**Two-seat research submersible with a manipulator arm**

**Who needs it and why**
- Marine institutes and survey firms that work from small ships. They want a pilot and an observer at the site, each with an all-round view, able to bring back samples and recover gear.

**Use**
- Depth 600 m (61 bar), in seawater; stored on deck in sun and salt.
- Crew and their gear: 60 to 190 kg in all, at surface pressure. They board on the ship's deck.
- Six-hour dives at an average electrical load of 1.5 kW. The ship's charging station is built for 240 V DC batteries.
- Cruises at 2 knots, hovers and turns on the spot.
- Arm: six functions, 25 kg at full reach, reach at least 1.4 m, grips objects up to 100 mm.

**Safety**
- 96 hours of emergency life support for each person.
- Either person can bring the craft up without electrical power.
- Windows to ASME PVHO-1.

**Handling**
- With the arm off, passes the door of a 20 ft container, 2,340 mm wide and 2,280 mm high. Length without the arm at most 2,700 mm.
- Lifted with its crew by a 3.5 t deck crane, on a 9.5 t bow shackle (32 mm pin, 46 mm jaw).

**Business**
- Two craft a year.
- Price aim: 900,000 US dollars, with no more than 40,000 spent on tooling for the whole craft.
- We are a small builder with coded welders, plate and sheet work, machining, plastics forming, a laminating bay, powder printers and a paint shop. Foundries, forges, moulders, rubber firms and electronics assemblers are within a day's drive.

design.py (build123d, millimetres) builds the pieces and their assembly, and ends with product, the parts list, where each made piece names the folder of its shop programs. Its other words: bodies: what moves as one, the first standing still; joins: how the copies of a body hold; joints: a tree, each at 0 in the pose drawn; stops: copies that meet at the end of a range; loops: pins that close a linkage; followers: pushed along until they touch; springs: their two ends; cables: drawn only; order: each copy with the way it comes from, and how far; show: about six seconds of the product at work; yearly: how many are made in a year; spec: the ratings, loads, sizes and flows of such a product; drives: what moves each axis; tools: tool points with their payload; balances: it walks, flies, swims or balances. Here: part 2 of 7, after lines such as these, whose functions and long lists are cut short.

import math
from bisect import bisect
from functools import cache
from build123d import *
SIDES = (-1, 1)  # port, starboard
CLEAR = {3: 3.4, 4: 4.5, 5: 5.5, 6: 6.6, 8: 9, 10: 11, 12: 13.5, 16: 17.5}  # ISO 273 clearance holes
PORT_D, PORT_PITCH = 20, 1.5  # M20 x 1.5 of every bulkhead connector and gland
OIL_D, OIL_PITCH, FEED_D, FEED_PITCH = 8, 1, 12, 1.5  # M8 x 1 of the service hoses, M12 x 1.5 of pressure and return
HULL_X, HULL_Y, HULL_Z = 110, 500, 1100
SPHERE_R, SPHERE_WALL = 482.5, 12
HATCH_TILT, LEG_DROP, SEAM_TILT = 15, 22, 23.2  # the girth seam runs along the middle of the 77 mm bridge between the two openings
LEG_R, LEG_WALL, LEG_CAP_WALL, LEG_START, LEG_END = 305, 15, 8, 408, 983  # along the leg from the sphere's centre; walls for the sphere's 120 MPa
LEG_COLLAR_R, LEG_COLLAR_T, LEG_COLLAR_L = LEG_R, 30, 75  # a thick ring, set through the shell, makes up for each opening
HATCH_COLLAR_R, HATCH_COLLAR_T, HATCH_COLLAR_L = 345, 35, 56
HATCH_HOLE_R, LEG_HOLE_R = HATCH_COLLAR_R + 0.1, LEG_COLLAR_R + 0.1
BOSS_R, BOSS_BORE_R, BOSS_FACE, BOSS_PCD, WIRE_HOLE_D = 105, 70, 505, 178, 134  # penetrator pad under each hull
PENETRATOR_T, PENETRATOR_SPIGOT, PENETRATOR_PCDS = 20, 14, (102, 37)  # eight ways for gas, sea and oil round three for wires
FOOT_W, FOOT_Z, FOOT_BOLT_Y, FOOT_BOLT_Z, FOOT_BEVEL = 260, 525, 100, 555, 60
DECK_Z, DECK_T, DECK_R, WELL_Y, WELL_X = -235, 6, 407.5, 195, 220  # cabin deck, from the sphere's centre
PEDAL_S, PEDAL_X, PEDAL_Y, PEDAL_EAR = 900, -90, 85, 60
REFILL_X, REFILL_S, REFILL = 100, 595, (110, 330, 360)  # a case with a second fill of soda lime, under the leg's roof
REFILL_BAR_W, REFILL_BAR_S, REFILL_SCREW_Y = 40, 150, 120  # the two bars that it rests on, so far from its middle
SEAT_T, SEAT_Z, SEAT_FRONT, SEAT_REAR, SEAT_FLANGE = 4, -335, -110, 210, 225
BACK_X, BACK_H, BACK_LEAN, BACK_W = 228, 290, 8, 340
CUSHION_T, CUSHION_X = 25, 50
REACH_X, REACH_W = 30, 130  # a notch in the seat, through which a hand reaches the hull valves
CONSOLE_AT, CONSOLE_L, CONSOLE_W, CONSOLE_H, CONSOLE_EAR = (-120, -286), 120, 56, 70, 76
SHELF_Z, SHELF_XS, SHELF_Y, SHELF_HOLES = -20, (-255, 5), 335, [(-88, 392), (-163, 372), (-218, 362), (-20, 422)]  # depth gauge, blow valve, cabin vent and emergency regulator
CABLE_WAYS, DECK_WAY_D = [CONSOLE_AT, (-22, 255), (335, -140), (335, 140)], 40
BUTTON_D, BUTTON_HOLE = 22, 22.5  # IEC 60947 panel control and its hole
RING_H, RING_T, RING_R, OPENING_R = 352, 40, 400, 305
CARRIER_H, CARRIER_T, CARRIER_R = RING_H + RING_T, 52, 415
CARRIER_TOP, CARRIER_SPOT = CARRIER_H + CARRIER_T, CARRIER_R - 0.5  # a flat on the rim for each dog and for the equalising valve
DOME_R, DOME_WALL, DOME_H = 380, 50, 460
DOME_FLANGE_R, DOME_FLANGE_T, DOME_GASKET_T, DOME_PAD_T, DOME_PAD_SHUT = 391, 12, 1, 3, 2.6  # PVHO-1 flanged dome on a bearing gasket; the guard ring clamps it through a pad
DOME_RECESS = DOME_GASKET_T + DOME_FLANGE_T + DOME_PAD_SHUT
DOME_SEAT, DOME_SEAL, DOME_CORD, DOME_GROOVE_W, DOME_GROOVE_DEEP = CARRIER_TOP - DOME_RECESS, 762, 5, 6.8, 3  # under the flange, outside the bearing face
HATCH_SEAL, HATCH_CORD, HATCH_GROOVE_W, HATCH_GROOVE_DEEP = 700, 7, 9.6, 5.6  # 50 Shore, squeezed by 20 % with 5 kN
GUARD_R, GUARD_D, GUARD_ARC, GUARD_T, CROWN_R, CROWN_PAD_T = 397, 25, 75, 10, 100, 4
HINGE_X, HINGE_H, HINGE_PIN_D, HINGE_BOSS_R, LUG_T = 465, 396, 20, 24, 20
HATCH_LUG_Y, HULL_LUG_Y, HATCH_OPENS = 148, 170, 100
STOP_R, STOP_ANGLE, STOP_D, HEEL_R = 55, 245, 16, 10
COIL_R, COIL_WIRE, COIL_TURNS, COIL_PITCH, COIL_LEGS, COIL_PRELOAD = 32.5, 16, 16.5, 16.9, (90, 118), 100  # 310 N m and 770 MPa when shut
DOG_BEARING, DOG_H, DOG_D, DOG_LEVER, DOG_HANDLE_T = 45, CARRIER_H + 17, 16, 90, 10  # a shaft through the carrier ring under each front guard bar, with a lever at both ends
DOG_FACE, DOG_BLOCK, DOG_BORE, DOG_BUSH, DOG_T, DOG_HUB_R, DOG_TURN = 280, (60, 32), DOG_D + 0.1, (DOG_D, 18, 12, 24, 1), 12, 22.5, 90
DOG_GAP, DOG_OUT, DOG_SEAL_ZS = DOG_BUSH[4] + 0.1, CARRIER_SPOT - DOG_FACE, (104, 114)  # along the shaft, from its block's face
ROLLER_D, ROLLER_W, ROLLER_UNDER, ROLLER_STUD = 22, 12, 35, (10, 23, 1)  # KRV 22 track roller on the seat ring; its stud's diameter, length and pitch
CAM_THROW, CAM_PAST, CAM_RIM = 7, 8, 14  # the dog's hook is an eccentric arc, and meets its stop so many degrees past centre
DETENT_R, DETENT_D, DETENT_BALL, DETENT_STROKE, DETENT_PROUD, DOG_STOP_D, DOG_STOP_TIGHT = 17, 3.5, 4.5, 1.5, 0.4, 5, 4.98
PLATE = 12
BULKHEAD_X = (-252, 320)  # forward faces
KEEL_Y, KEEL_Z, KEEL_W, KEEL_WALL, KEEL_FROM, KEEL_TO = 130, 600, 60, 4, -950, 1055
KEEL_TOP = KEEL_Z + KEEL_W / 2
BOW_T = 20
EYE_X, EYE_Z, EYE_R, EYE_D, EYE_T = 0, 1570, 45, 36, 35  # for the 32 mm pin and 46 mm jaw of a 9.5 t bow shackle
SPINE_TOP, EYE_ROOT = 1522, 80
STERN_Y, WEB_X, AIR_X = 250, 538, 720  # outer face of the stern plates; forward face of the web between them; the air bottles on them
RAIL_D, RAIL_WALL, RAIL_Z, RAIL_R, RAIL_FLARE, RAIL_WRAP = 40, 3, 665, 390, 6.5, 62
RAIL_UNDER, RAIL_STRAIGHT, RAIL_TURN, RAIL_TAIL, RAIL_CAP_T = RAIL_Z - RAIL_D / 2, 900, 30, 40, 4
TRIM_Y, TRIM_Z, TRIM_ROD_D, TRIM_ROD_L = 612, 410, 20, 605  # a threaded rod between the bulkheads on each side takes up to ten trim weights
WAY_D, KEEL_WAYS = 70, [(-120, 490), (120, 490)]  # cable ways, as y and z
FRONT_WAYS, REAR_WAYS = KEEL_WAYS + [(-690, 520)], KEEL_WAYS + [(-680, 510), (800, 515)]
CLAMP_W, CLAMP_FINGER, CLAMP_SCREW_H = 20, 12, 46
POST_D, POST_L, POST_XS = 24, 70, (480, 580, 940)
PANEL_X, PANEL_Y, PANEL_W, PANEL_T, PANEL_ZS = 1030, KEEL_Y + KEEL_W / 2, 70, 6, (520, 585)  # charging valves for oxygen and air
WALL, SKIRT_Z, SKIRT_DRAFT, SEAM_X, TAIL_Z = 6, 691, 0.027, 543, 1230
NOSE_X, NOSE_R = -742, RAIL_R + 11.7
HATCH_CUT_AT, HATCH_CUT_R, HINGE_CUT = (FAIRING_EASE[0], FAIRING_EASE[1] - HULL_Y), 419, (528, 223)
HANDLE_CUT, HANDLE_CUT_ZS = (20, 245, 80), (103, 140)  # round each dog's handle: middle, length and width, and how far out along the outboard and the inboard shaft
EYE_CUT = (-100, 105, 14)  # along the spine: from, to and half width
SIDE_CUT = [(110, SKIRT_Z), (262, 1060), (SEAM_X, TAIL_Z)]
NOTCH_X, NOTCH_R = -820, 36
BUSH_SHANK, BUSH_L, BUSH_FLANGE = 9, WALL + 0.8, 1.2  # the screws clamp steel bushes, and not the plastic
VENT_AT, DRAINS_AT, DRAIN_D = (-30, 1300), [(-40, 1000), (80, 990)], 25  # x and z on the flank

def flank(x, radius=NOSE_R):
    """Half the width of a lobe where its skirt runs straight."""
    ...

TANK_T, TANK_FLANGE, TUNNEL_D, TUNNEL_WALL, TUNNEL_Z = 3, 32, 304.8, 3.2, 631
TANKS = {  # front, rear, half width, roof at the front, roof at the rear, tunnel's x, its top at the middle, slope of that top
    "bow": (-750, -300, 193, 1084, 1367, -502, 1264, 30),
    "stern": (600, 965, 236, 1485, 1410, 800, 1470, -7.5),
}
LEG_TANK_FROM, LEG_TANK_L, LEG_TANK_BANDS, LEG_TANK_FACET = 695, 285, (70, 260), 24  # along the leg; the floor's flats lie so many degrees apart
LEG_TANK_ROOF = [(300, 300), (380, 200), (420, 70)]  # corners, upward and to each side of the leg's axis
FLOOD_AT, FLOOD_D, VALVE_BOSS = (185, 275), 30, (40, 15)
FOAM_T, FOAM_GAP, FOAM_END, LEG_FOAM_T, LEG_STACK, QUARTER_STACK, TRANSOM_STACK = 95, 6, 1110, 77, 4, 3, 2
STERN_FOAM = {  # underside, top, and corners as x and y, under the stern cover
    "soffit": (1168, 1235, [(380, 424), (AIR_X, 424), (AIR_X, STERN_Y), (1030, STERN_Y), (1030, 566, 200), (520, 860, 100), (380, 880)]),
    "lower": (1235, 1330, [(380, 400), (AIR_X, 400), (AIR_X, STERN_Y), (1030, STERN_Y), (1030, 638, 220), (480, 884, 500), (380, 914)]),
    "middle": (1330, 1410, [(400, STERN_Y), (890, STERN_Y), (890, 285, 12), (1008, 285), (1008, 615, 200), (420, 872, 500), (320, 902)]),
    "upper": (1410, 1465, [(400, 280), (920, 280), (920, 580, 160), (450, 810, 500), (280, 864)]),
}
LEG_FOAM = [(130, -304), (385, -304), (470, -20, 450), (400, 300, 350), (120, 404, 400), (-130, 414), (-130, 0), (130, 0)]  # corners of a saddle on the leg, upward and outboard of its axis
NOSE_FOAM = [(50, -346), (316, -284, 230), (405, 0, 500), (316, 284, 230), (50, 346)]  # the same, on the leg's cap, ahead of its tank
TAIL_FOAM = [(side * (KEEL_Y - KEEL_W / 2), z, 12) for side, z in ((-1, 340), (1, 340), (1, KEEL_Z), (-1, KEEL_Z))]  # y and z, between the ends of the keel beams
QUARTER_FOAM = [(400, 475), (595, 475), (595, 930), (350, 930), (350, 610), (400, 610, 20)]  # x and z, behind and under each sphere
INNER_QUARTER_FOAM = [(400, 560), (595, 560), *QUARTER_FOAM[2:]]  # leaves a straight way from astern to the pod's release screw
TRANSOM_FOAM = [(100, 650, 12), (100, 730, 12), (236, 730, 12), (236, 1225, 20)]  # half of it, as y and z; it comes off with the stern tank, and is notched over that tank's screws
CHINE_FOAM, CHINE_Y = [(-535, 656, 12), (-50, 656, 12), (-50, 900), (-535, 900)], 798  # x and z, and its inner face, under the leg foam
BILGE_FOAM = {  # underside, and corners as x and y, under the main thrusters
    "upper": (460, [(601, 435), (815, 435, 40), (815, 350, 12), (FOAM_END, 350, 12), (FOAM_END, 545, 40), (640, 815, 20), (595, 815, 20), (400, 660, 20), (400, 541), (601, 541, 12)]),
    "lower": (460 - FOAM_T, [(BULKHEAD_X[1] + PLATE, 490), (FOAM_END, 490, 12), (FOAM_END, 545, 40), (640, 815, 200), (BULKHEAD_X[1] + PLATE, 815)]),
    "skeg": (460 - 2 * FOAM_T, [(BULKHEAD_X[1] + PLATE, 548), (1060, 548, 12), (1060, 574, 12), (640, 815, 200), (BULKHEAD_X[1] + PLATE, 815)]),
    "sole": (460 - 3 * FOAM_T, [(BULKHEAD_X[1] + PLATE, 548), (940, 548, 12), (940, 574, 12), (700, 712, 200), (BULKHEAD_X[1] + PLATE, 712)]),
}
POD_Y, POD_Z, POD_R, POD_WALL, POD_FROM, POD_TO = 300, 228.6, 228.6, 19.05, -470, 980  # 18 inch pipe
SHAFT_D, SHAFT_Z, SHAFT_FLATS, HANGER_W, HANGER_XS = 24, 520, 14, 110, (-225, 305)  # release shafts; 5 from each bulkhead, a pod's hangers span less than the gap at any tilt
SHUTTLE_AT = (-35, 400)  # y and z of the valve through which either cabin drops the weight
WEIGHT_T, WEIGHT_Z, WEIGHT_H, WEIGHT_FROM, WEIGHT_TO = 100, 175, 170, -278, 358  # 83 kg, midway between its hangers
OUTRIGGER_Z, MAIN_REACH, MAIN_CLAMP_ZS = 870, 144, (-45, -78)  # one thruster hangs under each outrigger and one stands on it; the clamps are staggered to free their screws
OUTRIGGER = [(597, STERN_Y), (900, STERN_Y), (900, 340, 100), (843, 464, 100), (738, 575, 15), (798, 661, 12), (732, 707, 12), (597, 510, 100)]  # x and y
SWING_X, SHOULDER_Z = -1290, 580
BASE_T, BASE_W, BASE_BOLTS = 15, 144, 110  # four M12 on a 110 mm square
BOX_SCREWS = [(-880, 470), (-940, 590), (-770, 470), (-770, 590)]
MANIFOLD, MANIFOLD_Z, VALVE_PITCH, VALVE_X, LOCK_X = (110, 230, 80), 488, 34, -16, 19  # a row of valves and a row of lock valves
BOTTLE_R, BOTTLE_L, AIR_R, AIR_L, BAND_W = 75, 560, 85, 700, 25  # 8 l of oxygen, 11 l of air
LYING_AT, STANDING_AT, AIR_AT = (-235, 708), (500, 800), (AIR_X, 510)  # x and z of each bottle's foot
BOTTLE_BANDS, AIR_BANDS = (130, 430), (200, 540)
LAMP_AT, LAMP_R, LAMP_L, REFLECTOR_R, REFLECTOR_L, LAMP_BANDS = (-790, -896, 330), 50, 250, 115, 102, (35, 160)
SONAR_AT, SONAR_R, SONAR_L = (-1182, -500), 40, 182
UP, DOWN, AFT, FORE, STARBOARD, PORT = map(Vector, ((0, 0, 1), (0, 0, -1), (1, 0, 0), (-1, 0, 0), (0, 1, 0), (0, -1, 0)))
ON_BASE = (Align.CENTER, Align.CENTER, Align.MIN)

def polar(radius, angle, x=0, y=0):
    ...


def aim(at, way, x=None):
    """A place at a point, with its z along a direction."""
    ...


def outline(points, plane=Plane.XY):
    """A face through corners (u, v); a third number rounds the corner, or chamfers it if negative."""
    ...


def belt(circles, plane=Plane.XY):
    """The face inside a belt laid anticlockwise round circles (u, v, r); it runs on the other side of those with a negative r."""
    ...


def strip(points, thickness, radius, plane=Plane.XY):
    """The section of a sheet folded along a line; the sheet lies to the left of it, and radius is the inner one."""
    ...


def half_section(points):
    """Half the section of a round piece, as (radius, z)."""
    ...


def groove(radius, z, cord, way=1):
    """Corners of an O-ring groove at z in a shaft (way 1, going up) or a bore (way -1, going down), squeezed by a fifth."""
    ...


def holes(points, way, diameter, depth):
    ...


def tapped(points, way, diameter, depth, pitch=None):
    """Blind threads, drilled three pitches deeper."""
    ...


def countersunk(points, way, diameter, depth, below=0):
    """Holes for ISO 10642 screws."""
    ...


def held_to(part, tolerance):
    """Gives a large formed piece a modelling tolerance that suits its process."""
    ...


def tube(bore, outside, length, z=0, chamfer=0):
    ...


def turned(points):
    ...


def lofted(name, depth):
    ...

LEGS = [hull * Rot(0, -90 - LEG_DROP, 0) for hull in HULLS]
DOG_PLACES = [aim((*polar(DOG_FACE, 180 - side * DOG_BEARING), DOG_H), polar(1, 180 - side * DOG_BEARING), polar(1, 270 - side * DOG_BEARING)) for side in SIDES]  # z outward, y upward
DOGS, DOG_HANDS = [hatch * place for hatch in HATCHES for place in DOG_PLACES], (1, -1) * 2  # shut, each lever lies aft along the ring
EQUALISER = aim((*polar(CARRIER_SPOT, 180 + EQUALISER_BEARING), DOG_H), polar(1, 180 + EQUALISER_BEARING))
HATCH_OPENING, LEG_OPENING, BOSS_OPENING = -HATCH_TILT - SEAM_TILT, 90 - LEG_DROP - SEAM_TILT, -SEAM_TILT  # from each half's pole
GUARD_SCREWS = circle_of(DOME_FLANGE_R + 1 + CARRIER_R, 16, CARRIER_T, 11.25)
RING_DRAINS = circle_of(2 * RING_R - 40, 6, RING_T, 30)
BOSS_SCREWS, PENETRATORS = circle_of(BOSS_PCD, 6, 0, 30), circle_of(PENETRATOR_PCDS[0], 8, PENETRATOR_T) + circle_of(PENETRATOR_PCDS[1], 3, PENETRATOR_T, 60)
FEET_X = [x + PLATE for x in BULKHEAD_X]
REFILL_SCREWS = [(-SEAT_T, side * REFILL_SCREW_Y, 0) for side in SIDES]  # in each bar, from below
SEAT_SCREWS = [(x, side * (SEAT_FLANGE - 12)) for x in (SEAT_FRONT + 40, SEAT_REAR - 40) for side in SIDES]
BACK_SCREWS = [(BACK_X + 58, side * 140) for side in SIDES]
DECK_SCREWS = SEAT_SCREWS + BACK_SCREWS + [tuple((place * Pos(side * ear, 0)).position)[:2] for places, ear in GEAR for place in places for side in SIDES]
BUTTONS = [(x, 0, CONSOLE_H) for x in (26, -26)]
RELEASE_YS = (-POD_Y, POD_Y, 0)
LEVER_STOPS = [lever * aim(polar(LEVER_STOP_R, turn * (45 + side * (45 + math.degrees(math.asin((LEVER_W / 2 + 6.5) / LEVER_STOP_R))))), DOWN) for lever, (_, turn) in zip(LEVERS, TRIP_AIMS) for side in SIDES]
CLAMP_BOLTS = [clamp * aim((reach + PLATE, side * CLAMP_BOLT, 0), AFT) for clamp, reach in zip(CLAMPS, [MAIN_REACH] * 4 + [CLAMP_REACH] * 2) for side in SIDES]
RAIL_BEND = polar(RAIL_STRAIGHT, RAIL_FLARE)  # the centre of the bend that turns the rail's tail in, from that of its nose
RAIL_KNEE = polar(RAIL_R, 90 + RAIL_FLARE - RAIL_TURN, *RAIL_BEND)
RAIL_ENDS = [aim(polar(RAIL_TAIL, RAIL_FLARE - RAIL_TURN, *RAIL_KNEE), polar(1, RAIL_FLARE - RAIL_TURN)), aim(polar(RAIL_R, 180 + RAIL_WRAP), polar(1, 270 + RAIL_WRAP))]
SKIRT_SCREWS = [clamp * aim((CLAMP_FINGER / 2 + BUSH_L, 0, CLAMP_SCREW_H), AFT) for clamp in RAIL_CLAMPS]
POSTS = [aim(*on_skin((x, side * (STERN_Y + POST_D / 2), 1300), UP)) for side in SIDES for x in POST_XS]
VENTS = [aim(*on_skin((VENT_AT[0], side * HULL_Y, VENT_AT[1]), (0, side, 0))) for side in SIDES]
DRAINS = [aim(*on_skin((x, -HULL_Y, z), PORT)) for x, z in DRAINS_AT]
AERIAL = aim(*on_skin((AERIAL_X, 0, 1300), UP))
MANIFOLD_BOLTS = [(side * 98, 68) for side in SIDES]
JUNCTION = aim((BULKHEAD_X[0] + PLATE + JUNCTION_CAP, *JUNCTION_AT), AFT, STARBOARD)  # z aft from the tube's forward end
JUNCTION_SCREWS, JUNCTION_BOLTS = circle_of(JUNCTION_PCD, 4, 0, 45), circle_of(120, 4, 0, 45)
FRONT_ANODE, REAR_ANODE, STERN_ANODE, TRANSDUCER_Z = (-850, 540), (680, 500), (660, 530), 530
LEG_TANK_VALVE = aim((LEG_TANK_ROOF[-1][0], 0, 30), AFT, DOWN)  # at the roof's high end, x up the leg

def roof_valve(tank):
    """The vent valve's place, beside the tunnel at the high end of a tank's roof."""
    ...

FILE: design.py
def tank_screws(tank):
    front, rear = TANKS[tank][:2]
    return [(x, side * KEEL_Y) for x in (front - TANK_FLANGE + 12, rear + TANK_FLANGE - 12) for side in SIDES]


# ---------------------------------------------------------------- pressure hull


def half_shell(radius, wall):
    with BuildSketch(Plane.XZ) as shell:
        Circle(radius)
        Circle(radius - wall, mode=Mode.SUBTRACT)
        Rectangle(radius, radius, align=Align.MIN, mode=Mode.INTERSECT)
    return shell.sketch


def from_pole(angle):
    return Vector(math.sin(math.radians(angle)), 0, math.cos(math.radians(angle)))


def make_upper_hemisphere():
    with BuildPart() as part:
        revolve(half_shell(SPHERE_R, SPHERE_WALL), Axis.Z)
        holes([(0, 0, 0)], from_pole(HATCH_OPENING), 2 * HATCH_HOLE_R, 2 * SPHERE_R)
    return held_to(part.part, 0.04)


def make_lower_hemisphere():
    with BuildPart() as part:
        revolve(half_shell(SPHERE_R, SPHERE_WALL), Axis.Z)
        holes([(0, 0, 0)], from_pole(LEG_OPENING), 2 * LEG_HOLE_R, 2 * SPHERE_R)
        holes([(0, 0, 0)], from_pole(BOSS_OPENING), WIRE_HOLE_D, 2 * SPHERE_R)
    return held_to(part.part, 0.04)


def make_leg_collar():
    return tube(2 * (LEG_COLLAR_R - LEG_COLLAR_T), 2 * LEG_COLLAR_R, LEG_COLLAR_L)


def make_hatch_collar():
    return tube(2 * (HATCH_COLLAR_R - HATCH_COLLAR_T), 2 * HATCH_COLLAR_R, HATCH_COLLAR_L)


def make_leg_cylinder():
    return tube(2 * (LEG_R - LEG_WALL), 2 * LEG_R, LEG_END - LEG_START)


def make_leg_cap():
    with BuildPart() as part:
        revolve(half_shell(LEG_R, LEG_CAP_WALL), Axis.Z)
    return held_to(part.part, 0.04)


def coil_leg(upper):
    """The tip of one of the hatch spring's legs, from the hinge."""
    return (-COIL_LEGS[0], -COIL_TURNS * COIL_PITCH / 2, COIL_R) if upper else (-COIL_LEGS[1], COIL_TURNS * COIL_PITCH / 2, -COIL_R)


def face_groove(seal, width, deep, z):
    """Corners of an O-ring groove in a face at z, going inward."""
    return [(seal / 2 + width, z), (seal / 2 + width, z - deep), (seal / 2, z - deep), (seal / 2, z)]


def make_seat_ring():
    x, y, z = coil_leg(False)
    with BuildPart() as part:
        revolve(half_section([(OPENING_R, 0), (RING_R, 0), (RING_R, RING_T), *face_groove(HATCH_SEAL, HATCH_GROOVE_W, HATCH_GROOVE_DEEP, RING_T), (OPENING_R, RING_T)]), Axis.Z)
        holes(RING_DRAINS, DOWN, CLEAR[6], RING_T)  # outside the seal
        holes([(HINGE_X + x - 5, y, HINGE_H + z - RING_H + 0.25)], AFT, COIL_WIRE + 0.5, 60)
    return part.part


def hinge_lug_root(radius, y):
    return math.sqrt(radius ** 2 - y ** 2) + 0.1 - HINGE_X


def make_hull_lug():
    root = hinge_lug_root(RING_R, HULL_LUG_Y)
    with BuildPart() as part:
        extrude(belt([(root, RING_H - HINGE_H, 0), (*polar(STOP_R, STOP_ANGLE), 19), (0, 0, HINGE_BOSS_R), (-45, 12, -18), (root, -8, 0)]), LUG_T)
        holes([(0, 0, 0)], UP, HINGE_PIN_D, LUG_T)
        holes([(*polar(STOP_R, STOP_ANGLE), 0)], UP, STOP_D, LUG_T)
    return part.part


def make_stop_bar():
    with BuildPart() as part:
        Cylinder(STOP_D / 2, 2 * (HULL_LUG_Y + LUG_T) + 10)
    return part.part


def hull_foot(half_width, half_height, centre_z):
    """A saddle under the hull, whose section there has these half axes; y = 0 is the height of its bolts."""
    with BuildPart() as part:
        with BuildSketch():
            add(outline([(-FOOT_W / 2, FOOT_Z - FOOT_BOLT_Z, 15), (FOOT_W / 2, FOOT_Z - FOOT_BOLT_Z, 15), (FOOT_W / 2, 200), (-FOOT_W / 2, 200)]))
            with Locations((0, centre_z - FOOT_BOLT_Z)):
                Ellipse(half_width + 0.2, half_height + 0.2, mode=Mode.SUBTRACT)
            with Locations((-FOOT_BOLT_Y, 0), (FOOT_BOLT_Y, 0)):
                Circle(CLEAR[16] / 2, mode=Mode.SUBTRACT)
        extrude(amount=PLATE)
    return part.part


def make_front_foot():
    run, drop = polar(1, LEG_DROP)
    return hull_foot(LEG_R, LEG_R / run, HULL_Z - (HULL_X - FEET_X[0]) * drop / run)


FOOT_SEAT_R = math.sqrt(SPHERE_R ** 2 - (FEET_X[1] + PLATE - HULL_X) ** 2) + 0.1  # in the rear foot's aft face


def make_rear_foot():
    """Its saddle is bevelled to lie on the sphere."""
    with BuildPart() as part:
        add(hull_foot(FOOT_SEAT_R - 1, FOOT_SEAT_R - 1, HULL_Z))
        with Locations((0, HULL_Z - FOOT_BOLT_Z)):
            Cone(FOOT_SEAT_R + PLATE / math.tan(math.radians(FOOT_BEVEL)), FOOT_SEAT_R, PLATE, align=ON_BASE, mode=Mode.SUBTRACT)
    return part.part


def make_penetrator_boss():
    rim, lip = (math.sqrt((SPHERE_R + 0.2) ** 2 - r ** 2) - BOSS_FACE for r in (BOSS_R - 2, BOSS_BORE_R))
    with BuildPart() as part:
        revolve(half_section([(BOSS_BORE_R, 0, -1.5), (BOSS_BORE_R, lip + 0.3), (BOSS_R - 2, rim), (BOSS_R, rim), (BOSS_R, 0, -1)]), Axis.Z)
        tapped(BOSS_SCREWS, DOWN, 8, 14)
    return part.part


def make_penetrator_plate():
    spigot = BOSS_BORE_R - 0.04
    with BuildPart() as part:
        revolve(half_section([(0, -PENETRATOR_SPIGOT), (spigot, -PENETRATOR_SPIGOT, -1), *groove(spigot, -7, 3), (spigot, 0), (BOSS_R, 0), (BOSS_R, PENETRATOR_T, -1), (0, PENETRATOR_T)]), Axis.Z)
        holes(BOSS_SCREWS, UP, CLEAR[8], PENETRATOR_T)
        holes(PENETRATORS, DOWN, PORT_D, PENETRATOR_T + PENETRATOR_SPIGOT)
    return part.part


def make_cabin_deck():
    with BuildPart() as part:
        with BuildSketch():
            Circle(DECK_R)
            add(outline([(-450, -450), (-235, -450), (-235, -WELL_Y, 20), (WELL_X, -WELL_Y, 8), (WELL_X, WELL_Y, 8), (-235, WELL_Y, 20), (-235, 450), (-450, 450)]), mode=Mode.SUBTRACT)
            with Locations(*CABLE_WAYS):
                Circle(DECK_WAY_D / 2, mode=Mode.SUBTRACT)
        extrude(amount=-DECK_T)
        holes(DECK_SCREWS, DOWN, 6, DECK_T)
    return part.part


def make_instrument_shelf():
    with BuildPart() as part:
        with BuildSketch():
            Circle(math.sqrt((SPHERE_R - SPHERE_WALL) ** 2 - (SHELF_Z - DECK_T) ** 2) - 0.1)
            add(outline([(SHELF_XS[0], SHELF_Y, 10), (SHELF_XS[1], SHELF_Y, 10), (SHELF_XS[1], SPHERE_R), (SHELF_XS[0], SPHERE_R)]), mode=Mode.INTERSECT)
        extrude(amount=-DECK_T)
        holes(SHELF_HOLES, DOWN, BUTTON_HOLE, DECK_T)
    return part.part


def make_pedal_plate():
    with BuildPart() as part:
        with BuildSketch():
            Circle(LEG_R - LEG_WALL - 0.1)
            with Locations((PEDAL_X, 0)):
                Rectangle(120, 2 * LEG_R, mode=Mode.INTERSECT)
        extrude(amount=DECK_T)
        holes([(PEDAL_X, a * PEDAL_Y + b * PEDAL_EAR) for a in SIDES for b in SIDES], UP, 6, DECK_T)
    return part.part


def make_refill_bar():
    """A flat bar across the inside of the leg; x = 0 is its upper face."""
    half = math.sqrt((LEG_R - LEG_WALL - 0.1) ** 2 - REFILL_X ** 2)
    with BuildPart() as part:
        Box(SEAT_T, 2 * half, REFILL_BAR_W, align=(Align.MAX, Align.CENTER, Align.CENTER))
        holes(REFILL_SCREWS, AFT, CLEAR[6], SEAT_T)
    return part.part


SEAT_DEEP, SEAT_HALF = SEAT_Z - DECK_Z - DECK_T, WELL_Y - 5


def valve_reach(x, z):
    """The notch over the hull valves, as seen from a place so far aft of them."""
    return belt([(SEAT_FRONT - x, 0, REACH_W / 2), (REACH_X - REACH_W / 2 - x, 0, REACH_W / 2)], Plane.XY.offset(z))


def make_seat():
    with BuildPart() as part:
        fold = [(-SEAT_FLANGE, 0), (-SEAT_HALF, 0), (-SEAT_HALF, SEAT_DEEP), (SEAT_HALF, SEAT_DEEP), (SEAT_HALF, 0), (SEAT_FLANGE, 0)]
        extrude(strip(fold, SEAT_T, 5, Plane.YZ.offset(SEAT_FRONT)), SEAT_REAR - SEAT_FRONT)
        extrude(valve_reach(0, SEAT_DEEP), SEAT_T, mode=Mode.SUBTRACT)
        holes(SEAT_SCREWS, UP, CLEAR[6], SEAT_T)
    return part.part


def make_backrest():
    with BuildPart() as part:
        fold = [polar(BACK_H, 90 - BACK_LEAN, BACK_X), (BACK_X, 0), (BACK_X + 72, 0)]
        extrude(strip(fold, SEAT_T, 5, Plane.XZ), BACK_W / 2, both=True)
        holes(BACK_SCREWS, UP, CLEAR[6], SEAT_T)
    return part.part


def make_cushion():
    with BuildPart() as part:
        with BuildSketch():
            RectangleRounded(250, BACK_W - 10, 40)
        extrude(amount=CUSHION_T)
    return part.part


def make_seat_cushion():
    with BuildPart() as part:
        add(make_cushion())
        extrude(valve_reach(CUSHION_X, 0), CUSHION_T, mode=Mode.SUBTRACT)
    return part.part


def make_console():
    half, ear = CONSOLE_L / 2 - 6, CONSOLE_EAR + 10
    with BuildPart() as part:
        fold = [(-ear, 0), (-half + SEAT_T, 0), (-half + SEAT_T, CONSOLE_H - SEAT_T), (half - SEAT_T, CONSOLE_H - SEAT_T), (half - SEAT_T, 0), (ear, 0)]
        extrude(strip(fold, SEAT_T, 5, Plane.XZ), CONSOLE_W / 2, both=True)
        holes([(side * CONSOLE_EAR, 0) for side in SIDES], UP, CLEAR[6], SEAT_T)
        holes(BUTTONS, DOWN, BUTTON_HOLE, SEAT_T)
    return part.part


# ---------------------------------------------------------------- hatch


def make_carrier_ring():
    seat, recess, (x, y, z) = CARRIER_T - DOME_RECESS, DOME_FLANGE_R + 1, coil_leg(True)
    *shafts, valve = (Plane(Pos(0, 0, -CARRIER_H) * place) for place in [dog * Pos(0, 0, DOG_OUT) for dog in DOG_PLACES] + [EQUALISER])
    with BuildPart() as part:
        revolve(half_section([(OPENING_R, 0), (CARRIER_R, 0), (CARRIER_R, CARRIER_T), (recess, CARRIER_T, -0.5), (recess, seat), *face_groove(DOME_SEAL, DOME_GROOVE_W, DOME_GROOVE_DEEP, seat), (OPENING_R, seat)]), Axis.Z)
        with Locations(*shafts, valve):
            Box(2 * CARRIER_T, 2 * CARRIER_T, 1, align=ON_BASE, mode=Mode.SUBTRACT)
        for spot in shafts:
            holes([spot.origin], -spot.z_dir, DOG_BORE, DOG_OUT)
            holes([spot.origin], -spot.z_dir, *DOG_BUSH[1:3])
        holes([valve.origin], -valve.z_dir, FEED_D, 14)
        holes([valve.origin], -valve.z_dir, FEED_D - FEED_PITCH, DOG_OUT)
        holes(GUARD_SCREWS, DOWN, 8, 18)
        holes(GUARD_SCREWS, DOWN, 6.8, CARRIER_T)
        holes([(HINGE_X + x - 0.5, y, HINGE_H + z - CARRIER_H - 0.25)], AFT, COIL_WIRE + 0.5, 60)  # for the spring's leg
    return part.part


def make_dome():
    skirt = DOME_SEAT + DOME_GASKET_T - DOME_H
    with BuildPart() as part:
        revolve(half_shell(DOME_R, DOME_WALL), Axis.Z)
        revolve(half_section([(DOME_R - DOME_WALL, skirt), (DOME_FLANGE_R, skirt), (DOME_FLANGE_R, skirt + DOME_FLANGE_T), (DOME_R, skirt + DOME_FLANGE_T, 3), (DOME_R, 0), (DOME_R - DOME_WALL, 0)]), Axis.Z)
    return held_to(part.part, 0.05)


def make_dome_gasket():
    return tube(2 * (DOME_R - DOME_WALL - 4), DOME_SEAL - 1, DOME_GASKET_T)


def make_dome_pad():
    return tube(2 * DOME_R + 6, 2 * DOME_FLANGE_R, DOME_PAD_T)


def make_guard_ring():
    with BuildPart() as part:
        add(tube(2 * DOME_R + 2, 2 * CARRIER_R, GUARD_T, CARRIER_T))
        holes(GUARD_SCREWS, UP, CLEAR[8], GUARD_T)
    return part.part


def make_guard_bar():
    foot = CARRIER_TOP + GUARD_T - DOME_H
    with BuildPart() as part:
        with BuildLine(Plane.XZ) as path:
            Line((GUARD_R, foot), (GUARD_R, 0))
            CenterArc((0, 0), GUARD_R, 0, GUARD_ARC)
        with BuildSketch(Plane.XY.offset(foot)), Locations((GUARD_R, 0)):
            Circle(GUARD_D / 2)
        sweep(path=path.line)
    return held_to(part.part, 0.04)


CROWN_SEAT = DOME_R + 5


def make_crown():
    low, high = (polar(GUARD_R + k * GUARD_D / 2, GUARD_ARC) for k in SIDES)
    rim = [(low[0] - 0.1, low[1]), (high[0] - 0.1, high[1], 4)]
    return turned([(0, CROWN_SEAT), (55, CROWN_SEAT), (CROWN_R - 6, low[1]), *rim, (45, GUARD_R + 12, 60), (0, GUARD_R + 12)])


def make_crown_pad():
    """A buffer, 1 mm clear of the dome until the cage is struck."""
    with BuildPart() as part:
        Cylinder(30, CROWN_PAD_T, align=ON_BASE)
    return part.part


def make_hatch_lug():
    root, top = hinge_lug_root(CARRIER_R, HATCH_LUG_Y), CARRIER_TOP - HINGE_H
    taper = math.asin((HINGE_BOSS_R - HEEL_R) / STOP_R)
    heel = STOP_ANGLE + HATCH_OPENS + 90 - math.degrees(taper + math.acos((HINGE_BOSS_R + STOP_D / 2) / STOP_R))  # its flank meets the stop bar
    with BuildPart() as part:
        with BuildSketch():
            add(belt([(0, 0, HINGE_BOSS_R), (*polar(STOP_R, heel), HEEL_R)]))
            add(outline([(root, -2), (0, -2), (0, HINGE_BOSS_R - 2), (-36, top, 10), (root, top)]))
        extrude(amount=LUG_T)
        holes([(0, 0, 0)], UP, 23, LUG_T)
    return part.part


HINGE_HALF = HULL_LUG_Y + LUG_T


def make_hinge_pin():
    return headed_pin(2 * HINGE_HALF, HINGE_PIN_D)


def make_spring_arbor():
    return tube(HINGE_PIN_D + 0.5, 42, 2 * HATCH_LUG_Y - 0.4, 0.2 - HATCH_LUG_Y, 1)


def make_hatch_spring():
    """A torsion spring about y that carries three quarters of the shut hatch; its coils are drawn as a plain ring."""
    half = (COIL_TURNS * COIL_PITCH + COIL_WIRE) / 2
    with BuildPart() as part:
        with Locations(aim((0, 0, 0), STARBOARD)):
            add(tube(2 * COIL_R - COIL_WIRE - 0.2, 2 * COIL_R + COIL_WIRE + 0.2, 2 * half + 0.2, -half - 0.1))
        for tip in (coil_leg(True), coil_leg(False)):
            add(Solid.make_cylinder(COIL_WIRE / 2, -tip[0], Plane(tip, z_dir=AFT)))
    return part.part


def make_dog_shaft():
    """Runs in a bush at each end; between them it is clear of the carrier ring, and has two seals."""
    r, inner, outer = DOG_D / 2 - 0.02, -DOG_GAP - DOG_T, DOG_OUT + DOG_GAP + DOG_HANDLE_T
    with BuildPart() as part:
        revolve(half_section([(0, inner), (r, inner, -1), *(corner for z in DOG_SEAL_ZS for corner in groove(r, z, 2.5)), (r, outer, -1), (0, outer)]), Axis.Z)
        holes([(-DOG_D / 2, 0, inner + DOG_T / 2)], AFT, SPRING_PIN_D, DOG_D)
    return part.part


def make_dog():
    """A hook and its inside lever. 6 N m draw the hatch onto its seal with 1.7 kN; past centre, the seal holds the dog against its stop, and a ball does so when the sea has taken the load."""
    centre, track = polar(CAM_THROW, 90 - CAM_PAST), ROLLER_UNDER + ROLLER_D / 2 + CAM_THROW
    with BuildPart() as part:
        with BuildSketch():
            add(belt([(0, 0, 16), (DOG_LEVER, 0, 10)]))
            add(belt([(0, 0, DOG_HUB_R), (*polar(track, 295, *centre), CAM_RIM)]))
            fillet([vertices().sort_by_distance(root)[0] for root in ((29, -14), (17, 15))], 8)
            with BuildLine(mode=Mode.PRIVATE):
                hook, throat, sweep_of_stop = CenterArc(centre, track + CAM_RIM / 2 - 0.5, 222, 73), CenterArc(centre, track - ROLLER_D / 2 - 0.5, 200, 72), CenterArc((0, 0), DETENT_R, 180, -DOG_TURN)
            SlotArc(hook, CAM_RIM + 1)
            SlotArc(throat, ROLLER_D + 1, mode=Mode.SUBTRACT)
            SlotArc(sweep_of_stop, DOG_STOP_D + 0.1, mode=Mode.SUBTRACT)
        extrude(amount=DOG_T / 2, both=True)
        holes([(0, 0, -DOG_T / 2)], UP, DOG_D, DOG_T)
        holes([(*polar(DETENT_R, angle), -DOG_T / 2) for angle in (0, -DOG_TURN)], UP, DETENT_D, DOG_T)
        holes([polar(DOG_HUB_R + 3, 225)], polar(1, 45), SPRING_PIN_D, 2 * DOG_HUB_R + 6)
    return part.part


def make_dog_handle():
    with BuildPart() as part:
        extrude(belt([(0, 0, 14), (DOG_LEVER, 0, 9)]), DOG_HANDLE_T)
        holes([(0, 0, 0)], UP, DOG_D, DOG_HANDLE_T)
    return part.part


def ring_block():
    """A block that is welded into the bore of a hatch ring; z runs outward from its face."""
    width, height = DOG_BLOCK
    with BuildPart() as part:
        with BuildSketch(Plane.XZ):
            Rectangle(width, OPENING_R, align=(Align.CENTER, Align.MIN))
            with Locations((0, -DOG_FACE)):
                Circle(OPENING_R, mode=Mode.INTERSECT)
        extrude(amount=height / 2, both=True)
    return part.part


def make_dog_block():
    """A mandrel in the shaft's bore lines it up for welding."""
    with BuildPart() as part:
        add(ring_block())
        for x, diameter in ((0, DOG_BUSH[1]), (DETENT_R, 8), (-DETENT_R, DOG_STOP_TIGHT)):
            holes([(x, 0, 0)], UP, diameter, OPENING_R - DOG_FACE)
    return part.part


def make_roller_block():
    with BuildPart() as part:
        add(ring_block())
        holes([(0, 0, 0)], UP, ROLLER_STUD[0], OPENING_R - DOG_FACE)
    return part.part


# ---------------------------------------------------------------- frame

KEEL_NOTCH = KEEL_W + 0.6


def bulkhead(arm, skew, wing_z, ways):
    """The section of a cross plate: saddles on the pods, notches for the keel beams, and arms with a cradle for the rail, which crosses them askew."""
    top, cradle = RAIL_UNDER + 10, RAIL_D / 2 / math.cos(math.radians(skew)) ** 2
    half = [(430, WEIGHT_Z + WEIGHT_H + 1), (520, WEIGHT_Z + WEIGHT_H + 1, 10), (TRIM_Y + 38, TRIM_Z - 25, 40), (720, wing_z, 40), (arm - 60, wing_z, 40), (arm + 24, 580, 40), (arm + 24, top), (arm - 50, top, 8),
            (740, 600, 30), (240, 600, 30), (200, KEEL_TOP, 8)]
    with BuildSketch() as plate:
        add(outline(half + [(-y, *rest) for y, *rest in half[::-1]]))
        with Locations(*((side * POD_Y, POD_Z) for side in SIDES)):
            Circle(POD_R + 0.5, mode=Mode.SUBTRACT)
        with Locations(*((side * KEEL_Y, KEEL_Z + 1) for side in SIDES)):
            Rectangle(KEEL_NOTCH, KEEL_W + 2, mode=Mode.SUBTRACT)
        with Locations(*((side * arm, RAIL_UNDER + cradle) for side in SIDES)):
            SlotCenterToCenter(PLATE * math.tan(math.radians(skew)), 2 * cradle, mode=Mode.SUBTRACT)
        with Locations(*ways):
            Circle(WAY_D / 2, mode=Mode.SUBTRACT)
        with Locations(*((side * HULL_Y + k * FOOT_BOLT_Y, FOOT_BOLT_Z) for side in SIDES for k in SIDES)):
            Circle(CLEAR[16] / 2, mode=Mode.SUBTRACT)
        with Locations(*((side * TRIM_Y, TRIM_Z) for side in SIDES)):
            Circle(TRIM_ROD_D / 2 + 0.25, mode=Mode.SUBTRACT)
    return plate.sketch


def seen_from(x, places):
    """Places, as y and z on a cross plate."""
    return [(place.position.Y, place.position.Z, x) for place in places]

def make_front_bulkhead():
    with BuildPart() as part:
        extrude(bulkhead(HULL_Y + flank(BULKHEAD_X[0] + PLATE / 2, RAIL_R), RAIL_FLARE, 440, FRONT_WAYS), PLATE)
        holes([(y, SHAFT_Z) for y in RELEASE_YS], UP, SHAFT_D + 0.5, PLATE)
        holes(seen_from(0, LEVER_STOPS), UP, 8, PLATE)
        holes(seen_from(0, [JUNCTION * Pos(at) for at in JUNCTION_BOLTS]), UP, CLEAR[10], PLATE)
        holes([FRONT_ANODE, SHUTTLE_AT], UP, 10, PLATE)
        countersunk(seen_from(PLATE, CLAMP_BOLTS[8:10]), DOWN, 10, PLATE)
    return part.part


def make_rear_bulkhead():
    skew = RAIL_TURN - RAIL_FLARE
    arm = HULL_Y + RAIL_KNEE[1] - (BULKHEAD_X[1] + PLATE / 2 - NOSE_X - RAIL_KNEE[0]) * math.tan(math.radians(skew))
    with BuildPart() as part:
        extrude(bulkhead(arm, skew, 430, REAR_WAYS), PLATE)
        holes([(y, SHAFT_Z) for y in RELEASE_YS], UP, SHAFT_D + 0.5, PLATE)
        holes(BOX_SCREWS, UP, 8, PLATE)
        holes([REAR_ANODE], UP, 10, PLATE)
    return part.part


def make_keel_beam():
    with BuildPart() as part:
        with BuildSketch(Plane.YZ.offset(KEEL_FROM)):
            RectangleRounded(KEEL_W, KEEL_W, 2 * KEEL_WALL)
            RectangleRounded(KEEL_W - 2 * KEEL_WALL, KEEL_W - 2 * KEEL_WALL, KEEL_WALL, mode=Mode.SUBTRACT)
        extrude(amount=KEEL_TO - KEEL_FROM)
        holes([(x, 0, KEEL_W / 2) for tank in TANKS for x, y in tank_screws(tank) if y > 0], DOWN, CLEAR[6], KEEL_W)
    return part.part


BASE_SCREWS = [(a * BASE_BOLTS / 2, b * BASE_BOLTS / 2) for a in SIDES for b in SIDES]


def make_bow_plate():
    half = [(125, 495, 20), (205, 600, 20), (205, RAIL_UNDER), (75, RAIL_UNDER), (70, SHOULDER_Z + BASE_W / 2 + 5, 8)]
    with BuildPart() as part:
        extrude(outline(half + [(-y, *rest) for y, *rest in half[::-1]]), BOW_T)
        holes([(y, SHOULDER_Z + z) for y, z in BASE_SCREWS], UP, 12, BOW_T)
        holes([(y, MANIFOLD_Z + z) for y, z in MANIFOLD_BOLTS], UP, CLEAR[10], BOW_T)
    return part.part


def make_spine():
    """Carries the whole craft from the lifting eye, and the oxygen bottles on its flanks."""
    front, rear = BULKHEAD_X[0] + PLATE, BULKHEAD_X[1]
    with BuildPart() as part:
        with BuildSketch():
            add(outline([(front, 565), (rear, 565), (rear, 820, 40), (597, 870, 15), (597, 1290, 15), (170, 1290, 80), (EYE_X + 70, SPINE_TOP, 20), (EYE_X - 66, SPINE_TOP, 20), (front, 830, 60)]))
            add(outline([(-110, 850, 40), (230, 850, 40), (5, 1330, 30)]), mode=Mode.SUBTRACT)
            add(outline([(385, 930, 25), (385, 1225, 25), (190, 1225, 25)]), mode=Mode.SUBTRACT)
            with Locations((STANDING_AT[0], STANDING_AT[1] + sum(BOTTLE_BANDS) / 2), (LYING_AT[0] + sum(BOTTLE_BANDS) / 2, LYING_AT[1])):
                RectangleRounded(130, 130, 30, mode=Mode.SUBTRACT)
            with Locations(*((LYING_AT[0] + s, LYING_AT[1] + k * (BOTTLE_R + 6)) for s in BOTTLE_BANDS for k in SIDES)):
                SlotOverall(BAND_W + 17, 12, mode=Mode.SUBTRACT)
            with Locations(*((STANDING_AT[0] + k * (BOTTLE_R + 6), STANDING_AT[1] + s) for s in BOTTLE_BANDS for k in SIDES)):
                SlotOverall(BAND_W + 17, 12, rotation=90, mode=Mode.SUBTRACT)
        extrude(amount=PLATE)
    return part.part


def make_lifting_eye():
    """Stands across the spine, so that the shackle's pin goes in fore and aft, between the domes."""
    seat = SPINE_TOP - EYE_Z
    with BuildPart() as part:
        with BuildSketch():
            add(belt([(0, 0, EYE_R), *((side * 22, seat - EYE_ROOT + 8, 8) for side in SIDES)]))
            with Locations((0, seat)):
                Rectangle(PLATE + 0.4, EYE_ROOT, align=(Align.CENTER, Align.MAX), mode=Mode.SUBTRACT)
            Circle(EYE_D / 2, mode=Mode.SUBTRACT)
        extrude(amount=EYE_T / 2, both=True)
    return part.part


def make_charging_panel():
    """Hangs from the end of a keel beam, where a hand reaches it from astern."""
    with BuildPart() as part:
        extrude(outline([(0, PANEL_ZS[0] - 32, 10), (PANEL_W, PANEL_ZS[0] - 32, 10), (PANEL_W, KEEL_TOP - 8, 10), (0, KEEL_TOP - 8)]), PANEL_T)
        holes([(PANEL_W / 2, z) for z in PANEL_ZS], UP, 20.5, PANEL_T)
    return part.part


def make_stern_plate():
    """An upright for an outrigger, an air bottle and the covers' posts."""
    tops = [(post * Pos(0, 0, -WALL - 14)).position for post in POSTS[:3]]
    with BuildPart() as part:
        with BuildSketch():
            add(outline([(BULKHEAD_X[1] + PLATE, 480), (780, 480, 40), (900, 620, 40), (900, 1330, 40), (965, 1370, 15), (965, tops[2].Z - 6, 8), (455, tops[0].Z, 8), (455, 1420, 15),
                         (590, 1300, 60), (590, 700, 60), (BULKHEAD_X[1] + PLATE, 598)]))
            for z0, z1 in ((785, 955), (1100, 1300)):
                add(outline([(AIR_AT[0] + side * (AIR_R + 3), z, 30) for side, z in ((-1, z0), (1, z0), (1, z1), (-1, z1))]), mode=Mode.SUBTRACT)
            add(outline([(520, 560, 15), (790, 560, 30), (790, 660, 30), (620, 660, 30)]), mode=Mode.SUBTRACT)
            with Locations((440, 545)):
                Circle(36, mode=Mode.SUBTRACT)
            with Locations(*((AIR_AT[0] + k * 66, AIR_AT[1] + s) for s in AIR_BANDS for k in SIDES)):
                RectangleRounded(22, BAND_W + 14, 6, mode=Mode.SUBTRACT)
        extrude(amount=PLATE)
        holes([STERN_ANODE], UP, 10, PLATE)
    return part.part


def outrigger(side):
    """Reaches round the air bottle to a pair of main thrusters."""
    with BuildPart() as part:
        with BuildSketch(Plane.XY.offset(OUTRIGGER_Z)):
            add(outline([(x, side * y, *rest) for x, y, *rest in OUTRIGGER]))
            with Locations((AIR_AT[0], side * STERN_Y)):
                SlotCenterToCenter(2 * AIR_R, 2 * AIR_R + 6, rotation=90, mode=Mode.SUBTRACT)
        extrude(amount=PLATE / 2, both=True)
        for bolt in map(Plane, CLAMP_BOLTS[:4] if side < 0 else CLAMP_BOLTS[4:8]):
            countersunk([bolt.origin], -bolt.z_dir, 10, PLATE)
    return part.part


def make_port_outrigger():
    return outrigger(-1)


def make_starboard_outrigger():
    return outrigger(1)


def make_stern_web():
    half = STERN_Y - PLATE
    with BuildPart() as part:
        with BuildSketch():
            add(outline([(-half, 485), (half, 485), (half, KEEL_TOP), (-half, KEEL_TOP)]))
            with Locations(*((side * KEEL_Y, KEEL_Z + 1) for side in SIDES)):
                Rectangle(KEEL_NOTCH, KEEL_W + 2, mode=Mode.SUBTRACT)
            with Locations((-110, 528), (110, 528)):
                SlotOverall(130, 44, mode=Mode.SUBTRACT)
        extrude(amount=PLATE)
        holes([(0, TRANSDUCER_Z)], UP, 10, PLATE)
        countersunk(seen_from(0, CLAMP_BOLTS[10:]), UP, 10, PLATE)
    return part.part


def make_rail():
    with BuildPart() as part:
        with BuildLine() as path:
            Line(RAIL_ENDS[0].position, RAIL_KNEE)
            turn = CenterArc(RAIL_BEND, RAIL_R, 90 + RAIL_FLARE - RAIL_TURN, RAIL_TURN)
            Line(turn @ 1, polar(RAIL_R, 90 + RAIL_FLARE))
            CenterArc((0, 0), RAIL_R, 90 + RAIL_FLARE, 90 - RAIL_FLARE + RAIL_WRAP)
        with BuildSketch(Plane(RAIL_ENDS[0])):
            Circle(RAIL_D / 2)
            Circle(RAIL_D / 2 - RAIL_WALL, mode=Mode.SUBTRACT)
        sweep(path=path.line)
    return held_to(part.part, 0.04)


def make_rail_cap():
    with BuildPart() as part:
        Cylinder(RAIL_D / 2 - 1, RAIL_CAP_T, align=ON_BASE)
    return part.part


def make_rail_clamp():
    """A slit collar on the rail; the fairing's screw draws it shut."""
    with BuildPart() as part:
        with BuildSketch(Plane.XZ):
            Circle(RAIL_D / 2 + 5)
            with Locations((0, CLAMP_SCREW_H - 10)):
                RectangleRounded(CLAMP_FINGER, 42, 2)
            Circle(RAIL_D / 2 + 0.2, mode=Mode.SUBTRACT)
            with Locations((1.5, CLAMP_SCREW_H - 10)):
                Rectangle(1.5, 50, mode=Mode.SUBTRACT)
        extrude(amount=CLAMP_W / 2, both=True)
        holes([(1.5, 0, CLAMP_SCREW_H)], AFT, CLEAR[6], CLAMP_FINGER)
        holes([(1.5, 0, CLAMP_SCREW_H)], FORE, 6, CLAMP_FINGER)
    return part.part


def make_cover_post():
    with BuildPart() as part:
        revolve(half_section([(0, -POST_L), (POST_D / 2, -POST_L, -1), (POST_D / 2, 0, -1), (0, 0)]), Axis.Z)
        tapped([(0, 0, 0)], DOWN, 6, 16)
    return part.part


LAMP_FOOT = (LAMP_R, LAMP_R + 20)


def make_lamp_arm():
    low, high, top = *LAMP_FOOT, RAIL_UNDER - LAMP_AT[2]
    with BuildPart() as part:
        extrude(outline([(10, low), (200, low), (200, high, 4), (120, high, 20), (105, top), (60, top), (60, high, 6), (10, high, 4)], Plane.XZ), PLATE / 2, both=True)
    return part.part


def make_sonar_bracket():
    with BuildPart() as part:
        extrude(belt([(0, 0, SONAR_R), (54, -32, 8), (54, 32, 8)]), PLATE)
        holes([(0, 0, 0)], UP, 22, PLATE)
        holes([(0, side * 26, 0) for side in SIDES], UP, CLEAR[6], PLATE)
    return part.part


# ---------------------------------------------------------------- fairings, tanks and foam


def fairing_top_cuts():
    """The openings for the hatch with its hinge and handles, the tunnel and the lifting eye, in the port half."""
    with BuildSketch(Plane.XY.offset(1000)) as cuts:
        with Locations(HATCH_CUT_AT):
            Circle(HATCH_CUT_R)
        with Locations((HINGE_CUT[0] - 100, -HULL_Y)):
            RectangleRounded(200, 2 * HINGE_CUT[1], 25)
        for dog, hand, z in zip(DOGS, DOG_HANDS, HANDLE_CUT_ZS):
            with Locations(tuple((dog * Pos(hand * HANDLE_CUT[0], 0, z)).position)[:2]):
                SlotOverall(*HANDLE_CUT[1:], rotation=-hand * DOG_BEARING)
        with Locations((TANKS["bow"][5], 0)):
            Circle(TUNNEL_D / 2 - TUNNEL_WALL)
        with Locations(((EYE_CUT[0] + EYE_CUT[1]) / 2, 0)):
            SlotOverall(EYE_CUT[1] - EYE_CUT[0], 2 * EYE_CUT[2])
        with Locations((EYE_X, 0)):
            RectangleRounded(EYE_T + 22, 2 * EYE_R + 14, 10)
    return cuts.sketch


def fairing_side_cuts():
    """The sweep that clears the thrusters, and the notch that lets a line round the rail."""
    (x0, z0), (x1, z1), (x2, z2) = SIDE_CUT
    with BuildSketch(Plane.XZ.offset(600)) as cuts:
        add(outline([(x0 - (x1 - x0) * 0.1, z0 - (z1 - z0) * 0.1), (x2 + 26, z0 - 40), (x2 + 26, z2 + (z2 - z1) * 26 / (x2 - x1)), (x1, z1, 330)]))
        add(outline([(x2 - 40, z0 - 40), (x2 + 26, z0 - 40), (x2 + 26, z2), (x2 - 40, z1)]))
        with Locations((NOTCH_X, SKIRT_Z)):
            Circle(NOTCH_R)
    return cuts.sketch


FAIRING_HOLES = [(place, BUSH_SHANK + 0.5) for place in SKIRT_SCREWS[:5] + POSTS[:1]] + [(VENTS[0], 20.5)] + [(place, DRAIN_D) for place in DRAINS]
COVER_HOLES = [(place, BUSH_SHANK + 0.5) for place in POSTS[1:3] + POSTS[4:]] + [(AERIAL, 20.5)]


@cache
def make_port_fairing():
    with BuildPart() as part:
        add(lofted("side", 0))
        with Locations((SEAM_X, -1, SKIRT_Z)):
            Box(2000, 1200, 1200, align=(Align.MAX, Align.MAX, Align.MIN), mode=Mode.INTERSECT)
        extrude(fairing_top_cuts(), 800, mode=Mode.SUBTRACT)
        extrude(fairing_side_cuts(), 500, mode=Mode.SUBTRACT)
        add(lofted("side", WALL), mode=Mode.SUBTRACT)
        add([place * Solid.make_cylinder(d / 2, 30, Plane.XY.offset(-15)) for place, d in FAIRING_HOLES], mode=Mode.SUBTRACT)
    return held_to(part.part, 0.1)


def make_starboard_fairing():
    with BuildPart() as part:
        add(mirror(make_port_fairing(), Plane.XZ, mode=Mode.PRIVATE))
    return held_to(part.part, 0.1)


def make_stern_cover():
    with BuildPart() as part:
        add(lofted("tail", 0))
        with Locations((SEAM_X + 2, 0, TAIL_Z)):
            Box(800, 2200, 800, align=(Align.MIN, Align.CENTER, Align.MIN), mode=Mode.INTERSECT)
        holes([(TANKS["stern"][5], 0, TAIL_Z)], UP, TUNNEL_D - 2 * TUNNEL_WALL, 600)
        add(lofted("tail", WALL), mode=Mode.SUBTRACT)
        add([place * Solid.make_cylinder(d / 2, 30, Plane.XY.offset(-15)) for place, d in COVER_HOLES], mode=Mode.SUBTRACT)
    return held_to(part.part, 0.1)


def make_fairing_bush():
    bore, shank = CLEAR[6] / 2, BUSH_SHANK / 2
    return turned([(bore, -BUSH_L), (shank, -BUSH_L, -0.3), (shank, 0), (8, 0), (8, BUSH_FLANGE), (bore, BUSH_FLANGE)])


def make_vent_fitting():
    """Lets the air out from under the fairing's shoulder."""
    return turned([(6, -17), (PORT_D / 2, -17, -1), (PORT_D / 2, -3), (8.8, -3), (8.8, 0), (52, 0), (52, 5, 3), (36, 12, 4), (26, 12, 2), (16, 4), (6, 4)])


def under_roof(tank, x, depth=TANK_T):
    """The point at x that lies so deep under the top of a tank's roof."""
    front, rear, _, z0, z1 = TANKS[tank][:5]
    slope = (z1 - z0) / (rear - front)
    return x, z0 + (x - front) * slope - depth * math.hypot(1, slope)


def tank_roof(tank):
    """The front wall and the roof of a tank, which is open to the sea below."""
    front, rear, half, z0, z1, x = TANKS[tank][:6]
    slope = math.atan2(z1 - z0, rear - front)
    with BuildPart() as part:
        fold = [(front - TANK_FLANGE, KEEL_TOP), (front + TANK_T, KEEL_TOP), under_roof(tank, front + TANK_T), under_roof(tank, rear)]
        extrude(strip(fold, TANK_T, 4, Plane.XZ), half - TANK_T, both=True)
        with BuildSketch(Plane((x, 0, under_roof(tank, x, TANK_T / 2)[1]), x_dir=(math.cos(slope), 0, math.sin(slope)), z_dir=(-math.sin(slope), 0, math.cos(slope)))):
            Ellipse((TUNNEL_D / 2 + 0.1 + abs(TANK_T / 2 * math.sin(slope))) / math.cos(slope), TUNNEL_D / 2 + 0.1)
        extrude(amount=TANK_T, both=True, mode=Mode.SUBTRACT)
        holes([(*at, KEEL_TOP) for at in tank_screws(tank)[:2]], UP, CLEAR[6], TANK_T)
        holes([roof_valve(tank).position], -Plane(roof_valve(tank)).z_dir, 20.5, TANK_T)
    return part.part


def tank_wall(tank):
    rear, half = TANKS[tank][1:3]
    top = min(under_roof(tank, x)[1] for x in (rear - TANK_T, rear))
    with BuildPart() as part:
        extrude(strip([(rear - TANK_T, top), (rear - TANK_T, KEEL_TOP), (rear + TANK_FLANGE, KEEL_TOP)], TANK_T, 4, Plane.XZ), half - TANK_T, both=True)
        holes([(*at, KEEL_TOP) for at in tank_screws(tank)[2:]], UP, CLEAR[6], TANK_T)
    return part.part


def tank_side(tank):
    front, rear, _, z0, z1 = TANKS[tank][:5]
    with BuildPart() as part:
        extrude(outline([(front, TUNNEL_Z), (rear, TUNNEL_Z), (rear, z1), (front, z0, 7)]), TANK_T)
    return part.part


def tunnel(tank):
    top, slope = TANKS[tank][6:]
    with BuildPart() as part:
        add(tube(TUNNEL_D - 2 * TUNNEL_WALL, TUNNEL_D, top - TUNNEL_Z + 150))
        split(bisect_by=Plane((0, 0, top - TUNNEL_Z), z_dir=from_pole(-slope)), keep=Keep.BOTTOM)
    return part.part


def make_bow_tank_roof():
    return tank_roof("bow")


def make_bow_tank_side():
    return tank_side("bow")


def make_bow_tunnel():
    return tunnel("bow")


def make_bow_tank_wall():
    return tank_wall("bow")


def make_stern_tank_wall():
    return tank_wall("stern")


def make_stern_tank_roof():
    return tank_roof("stern")


def make_stern_tank_side():
    return tank_side("stern")


def make_stern_tunnel():
    return tunnel("stern")


def leg_tank_floor(half):
    """The line of a leg tank's floor, out to half its width: five flats that touch the leg."""
    corners = [polar((LEG_R + 0.05) / math.cos(math.radians(LEG_TANK_FACET / 2)), k * LEG_TANK_FACET) for k in (0.5, 1.5)]
    corners.append((corners[1][0] - (half - corners[1][1]) * math.tan(math.radians(2 * LEG_TANK_FACET)), half))
    return corners[::-1] + [(u, -w) for u, w in corners]


LEG_TANK_HALF = LEG_TANK_ROOF[0][1]
LEG_TANK_TOP = [(u, -w) for u, w in LEG_TANK_ROOF] + LEG_TANK_ROOF[::-1]
LEG_TANK_HEM = leg_tank_floor(LEG_TANK_HALF)[0][0]


def make_leg_tank_roof():
    with BuildPart() as part:
        extrude(strip([(LEG_TANK_HEM, -LEG_TANK_HALF), *LEG_TANK_TOP, (LEG_TANK_HEM, LEG_TANK_HALF)], TANK_T, 4, Plane.XY.offset(TANK_T)), LEG_TANK_L - 2 * TANK_T)
        holes([LEG_TANK_VALVE.position], FORE, 20.5, TANK_T)
    return part.part


def make_leg_tank_floor():
    half = LEG_TANK_HALF - TANK_T * (1 + math.sin(math.radians(2 * LEG_TANK_FACET)))  # its edges meet the roof's sides
    with BuildPart() as part:
        extrude(strip(leg_tank_floor(half), TANK_T, 4, Plane.XY.offset(TANK_T)), LEG_TANK_L - 2 * TANK_T)
    return part.part


def make_leg_tank_back():
    with BuildPart() as part:
        extrude(outline([(*at, 7) for at in LEG_TANK_TOP] + leg_tank_floor(LEG_TANK_HALF)), TANK_T)
    return part.part


def make_leg_tank_front():
    """The sea goes in and out at the tank's two lowest corners."""
    with BuildPart() as part:
        add(make_leg_tank_back())
        holes([(FLOOD_AT[0], side * FLOOD_AT[1]) for side in SIDES], UP, FLOOD_D, TANK_T)
    return part.part


def make_valve_boss():
    return tube(PORT_D, *VALVE_BOSS)


def foam_slab(corners, thickness, hull, radius):
    """A slab with a round cut, about hull, for the sphere or the leg."""
    with BuildPart() as part:
        with BuildSketch():
            add(outline(corners))
            with Locations(hull):
                Circle(radius, mode=Mode.SUBTRACT)
        extrude(amount=thickness / 2, both=True)
    return part.part


def stern_foam(level):
    """The air bottle is lifted out through its slot."""
    low, high, corners = STERN_FOAM[level]
    with BuildPart() as part:
        add(foam_slab(corners, high - low, (HULL_X, HULL_Y), math.sqrt(SPHERE_R ** 2 - (low - HULL_Z) ** 2) + FOAM_GAP))
        extrude(belt([(AIR_X, 0, AIR_R + 5), (AIR_X, STERN_Y + AIR_R, AIR_R + 5)]), FOAM_T, both=True, mode=Mode.SUBTRACT)
    return part.part


def make_soffit_foam():
    return stern_foam("soffit")


def make_lower_stern_foam():
    return stern_foam("lower")


def make_middle_stern_foam():
    return stern_foam("middle")


def make_upper_stern_foam():
    return stern_foam("upper")


def make_rear_leg_foam():
    return foam_slab(LEG_FOAM, LEG_FOAM_T, (0, 0), LEG_R + 0.1)


def make_nose_foam():
    """Its notches keep the tank's flood holes open."""
    with BuildPart() as part:
        add(foam_slab(NOSE_FOAM, LEG_FOAM_T, (0, 0), LEG_R + 0.1))
        with BuildSketch():
            for u, w in ((FLOOD_AT[0], side * FLOOD_AT[1]) for side in SIDES):
                add(belt([(0, 0, FLOOD_D / 2), (u, w, FLOOD_D / 2)]))
        extrude(amount=LEG_FOAM_T, both=True, mode=Mode.SUBTRACT)
    return part.part


def make_quarter_foam():
    return foam_slab(QUARTER_FOAM, FOAM_T, (HULL_X, HULL_Z), SPHERE_R + FOAM_GAP)


def make_inner_quarter_foam():
    return foam_slab(INNER_QUARTER_FOAM, FOAM_T, (HULL_X, HULL_Z), SPHERE_R + FOAM_GAP)


def plain_foam(corners):
    with BuildPart() as part:
        extrude(outline(corners), FOAM_T / 2, both=True)
    return part.part


def make_chine_foam():
    under = Plane(Rot(-90, 0, 0) * LEGS[1] * aim((min(u for u, *_ in LEG_FOAM), 0, 0), AFT))
    with BuildPart() as part:
        add(plain_foam(CHINE_FOAM))
        split(bisect_by=under, keep=Keep.BOTTOM)
        holes([(HULL_X, HULL_Z, -FOAM_T / 2)], UP, 2 * math.sqrt((SPHERE_R + FOAM_GAP) ** 2 - (CHINE_Y - HULL_Y) ** 2), FOAM_T)
    return part.part


def make_transom_foam():
    return plain_foam(TRANSOM_FOAM + [(-y, *rest) for y, *rest in TRANSOM_FOAM[::-1]])


def make_tail_foam():
    return plain_foam(TAIL_FOAM)


def make_upper_bilge_foam():
    return plain_foam(BILGE_FOAM["upper"][1])


def make_lower_bilge_foam():
    return plain_foam(BILGE_FOAM["lower"][1])


def make_skeg_foam():
    return plain_foam(BILGE_FOAM["skeg"][1])


def make_sole_foam():
    return plain_foam(BILGE_FOAM["sole"][1])
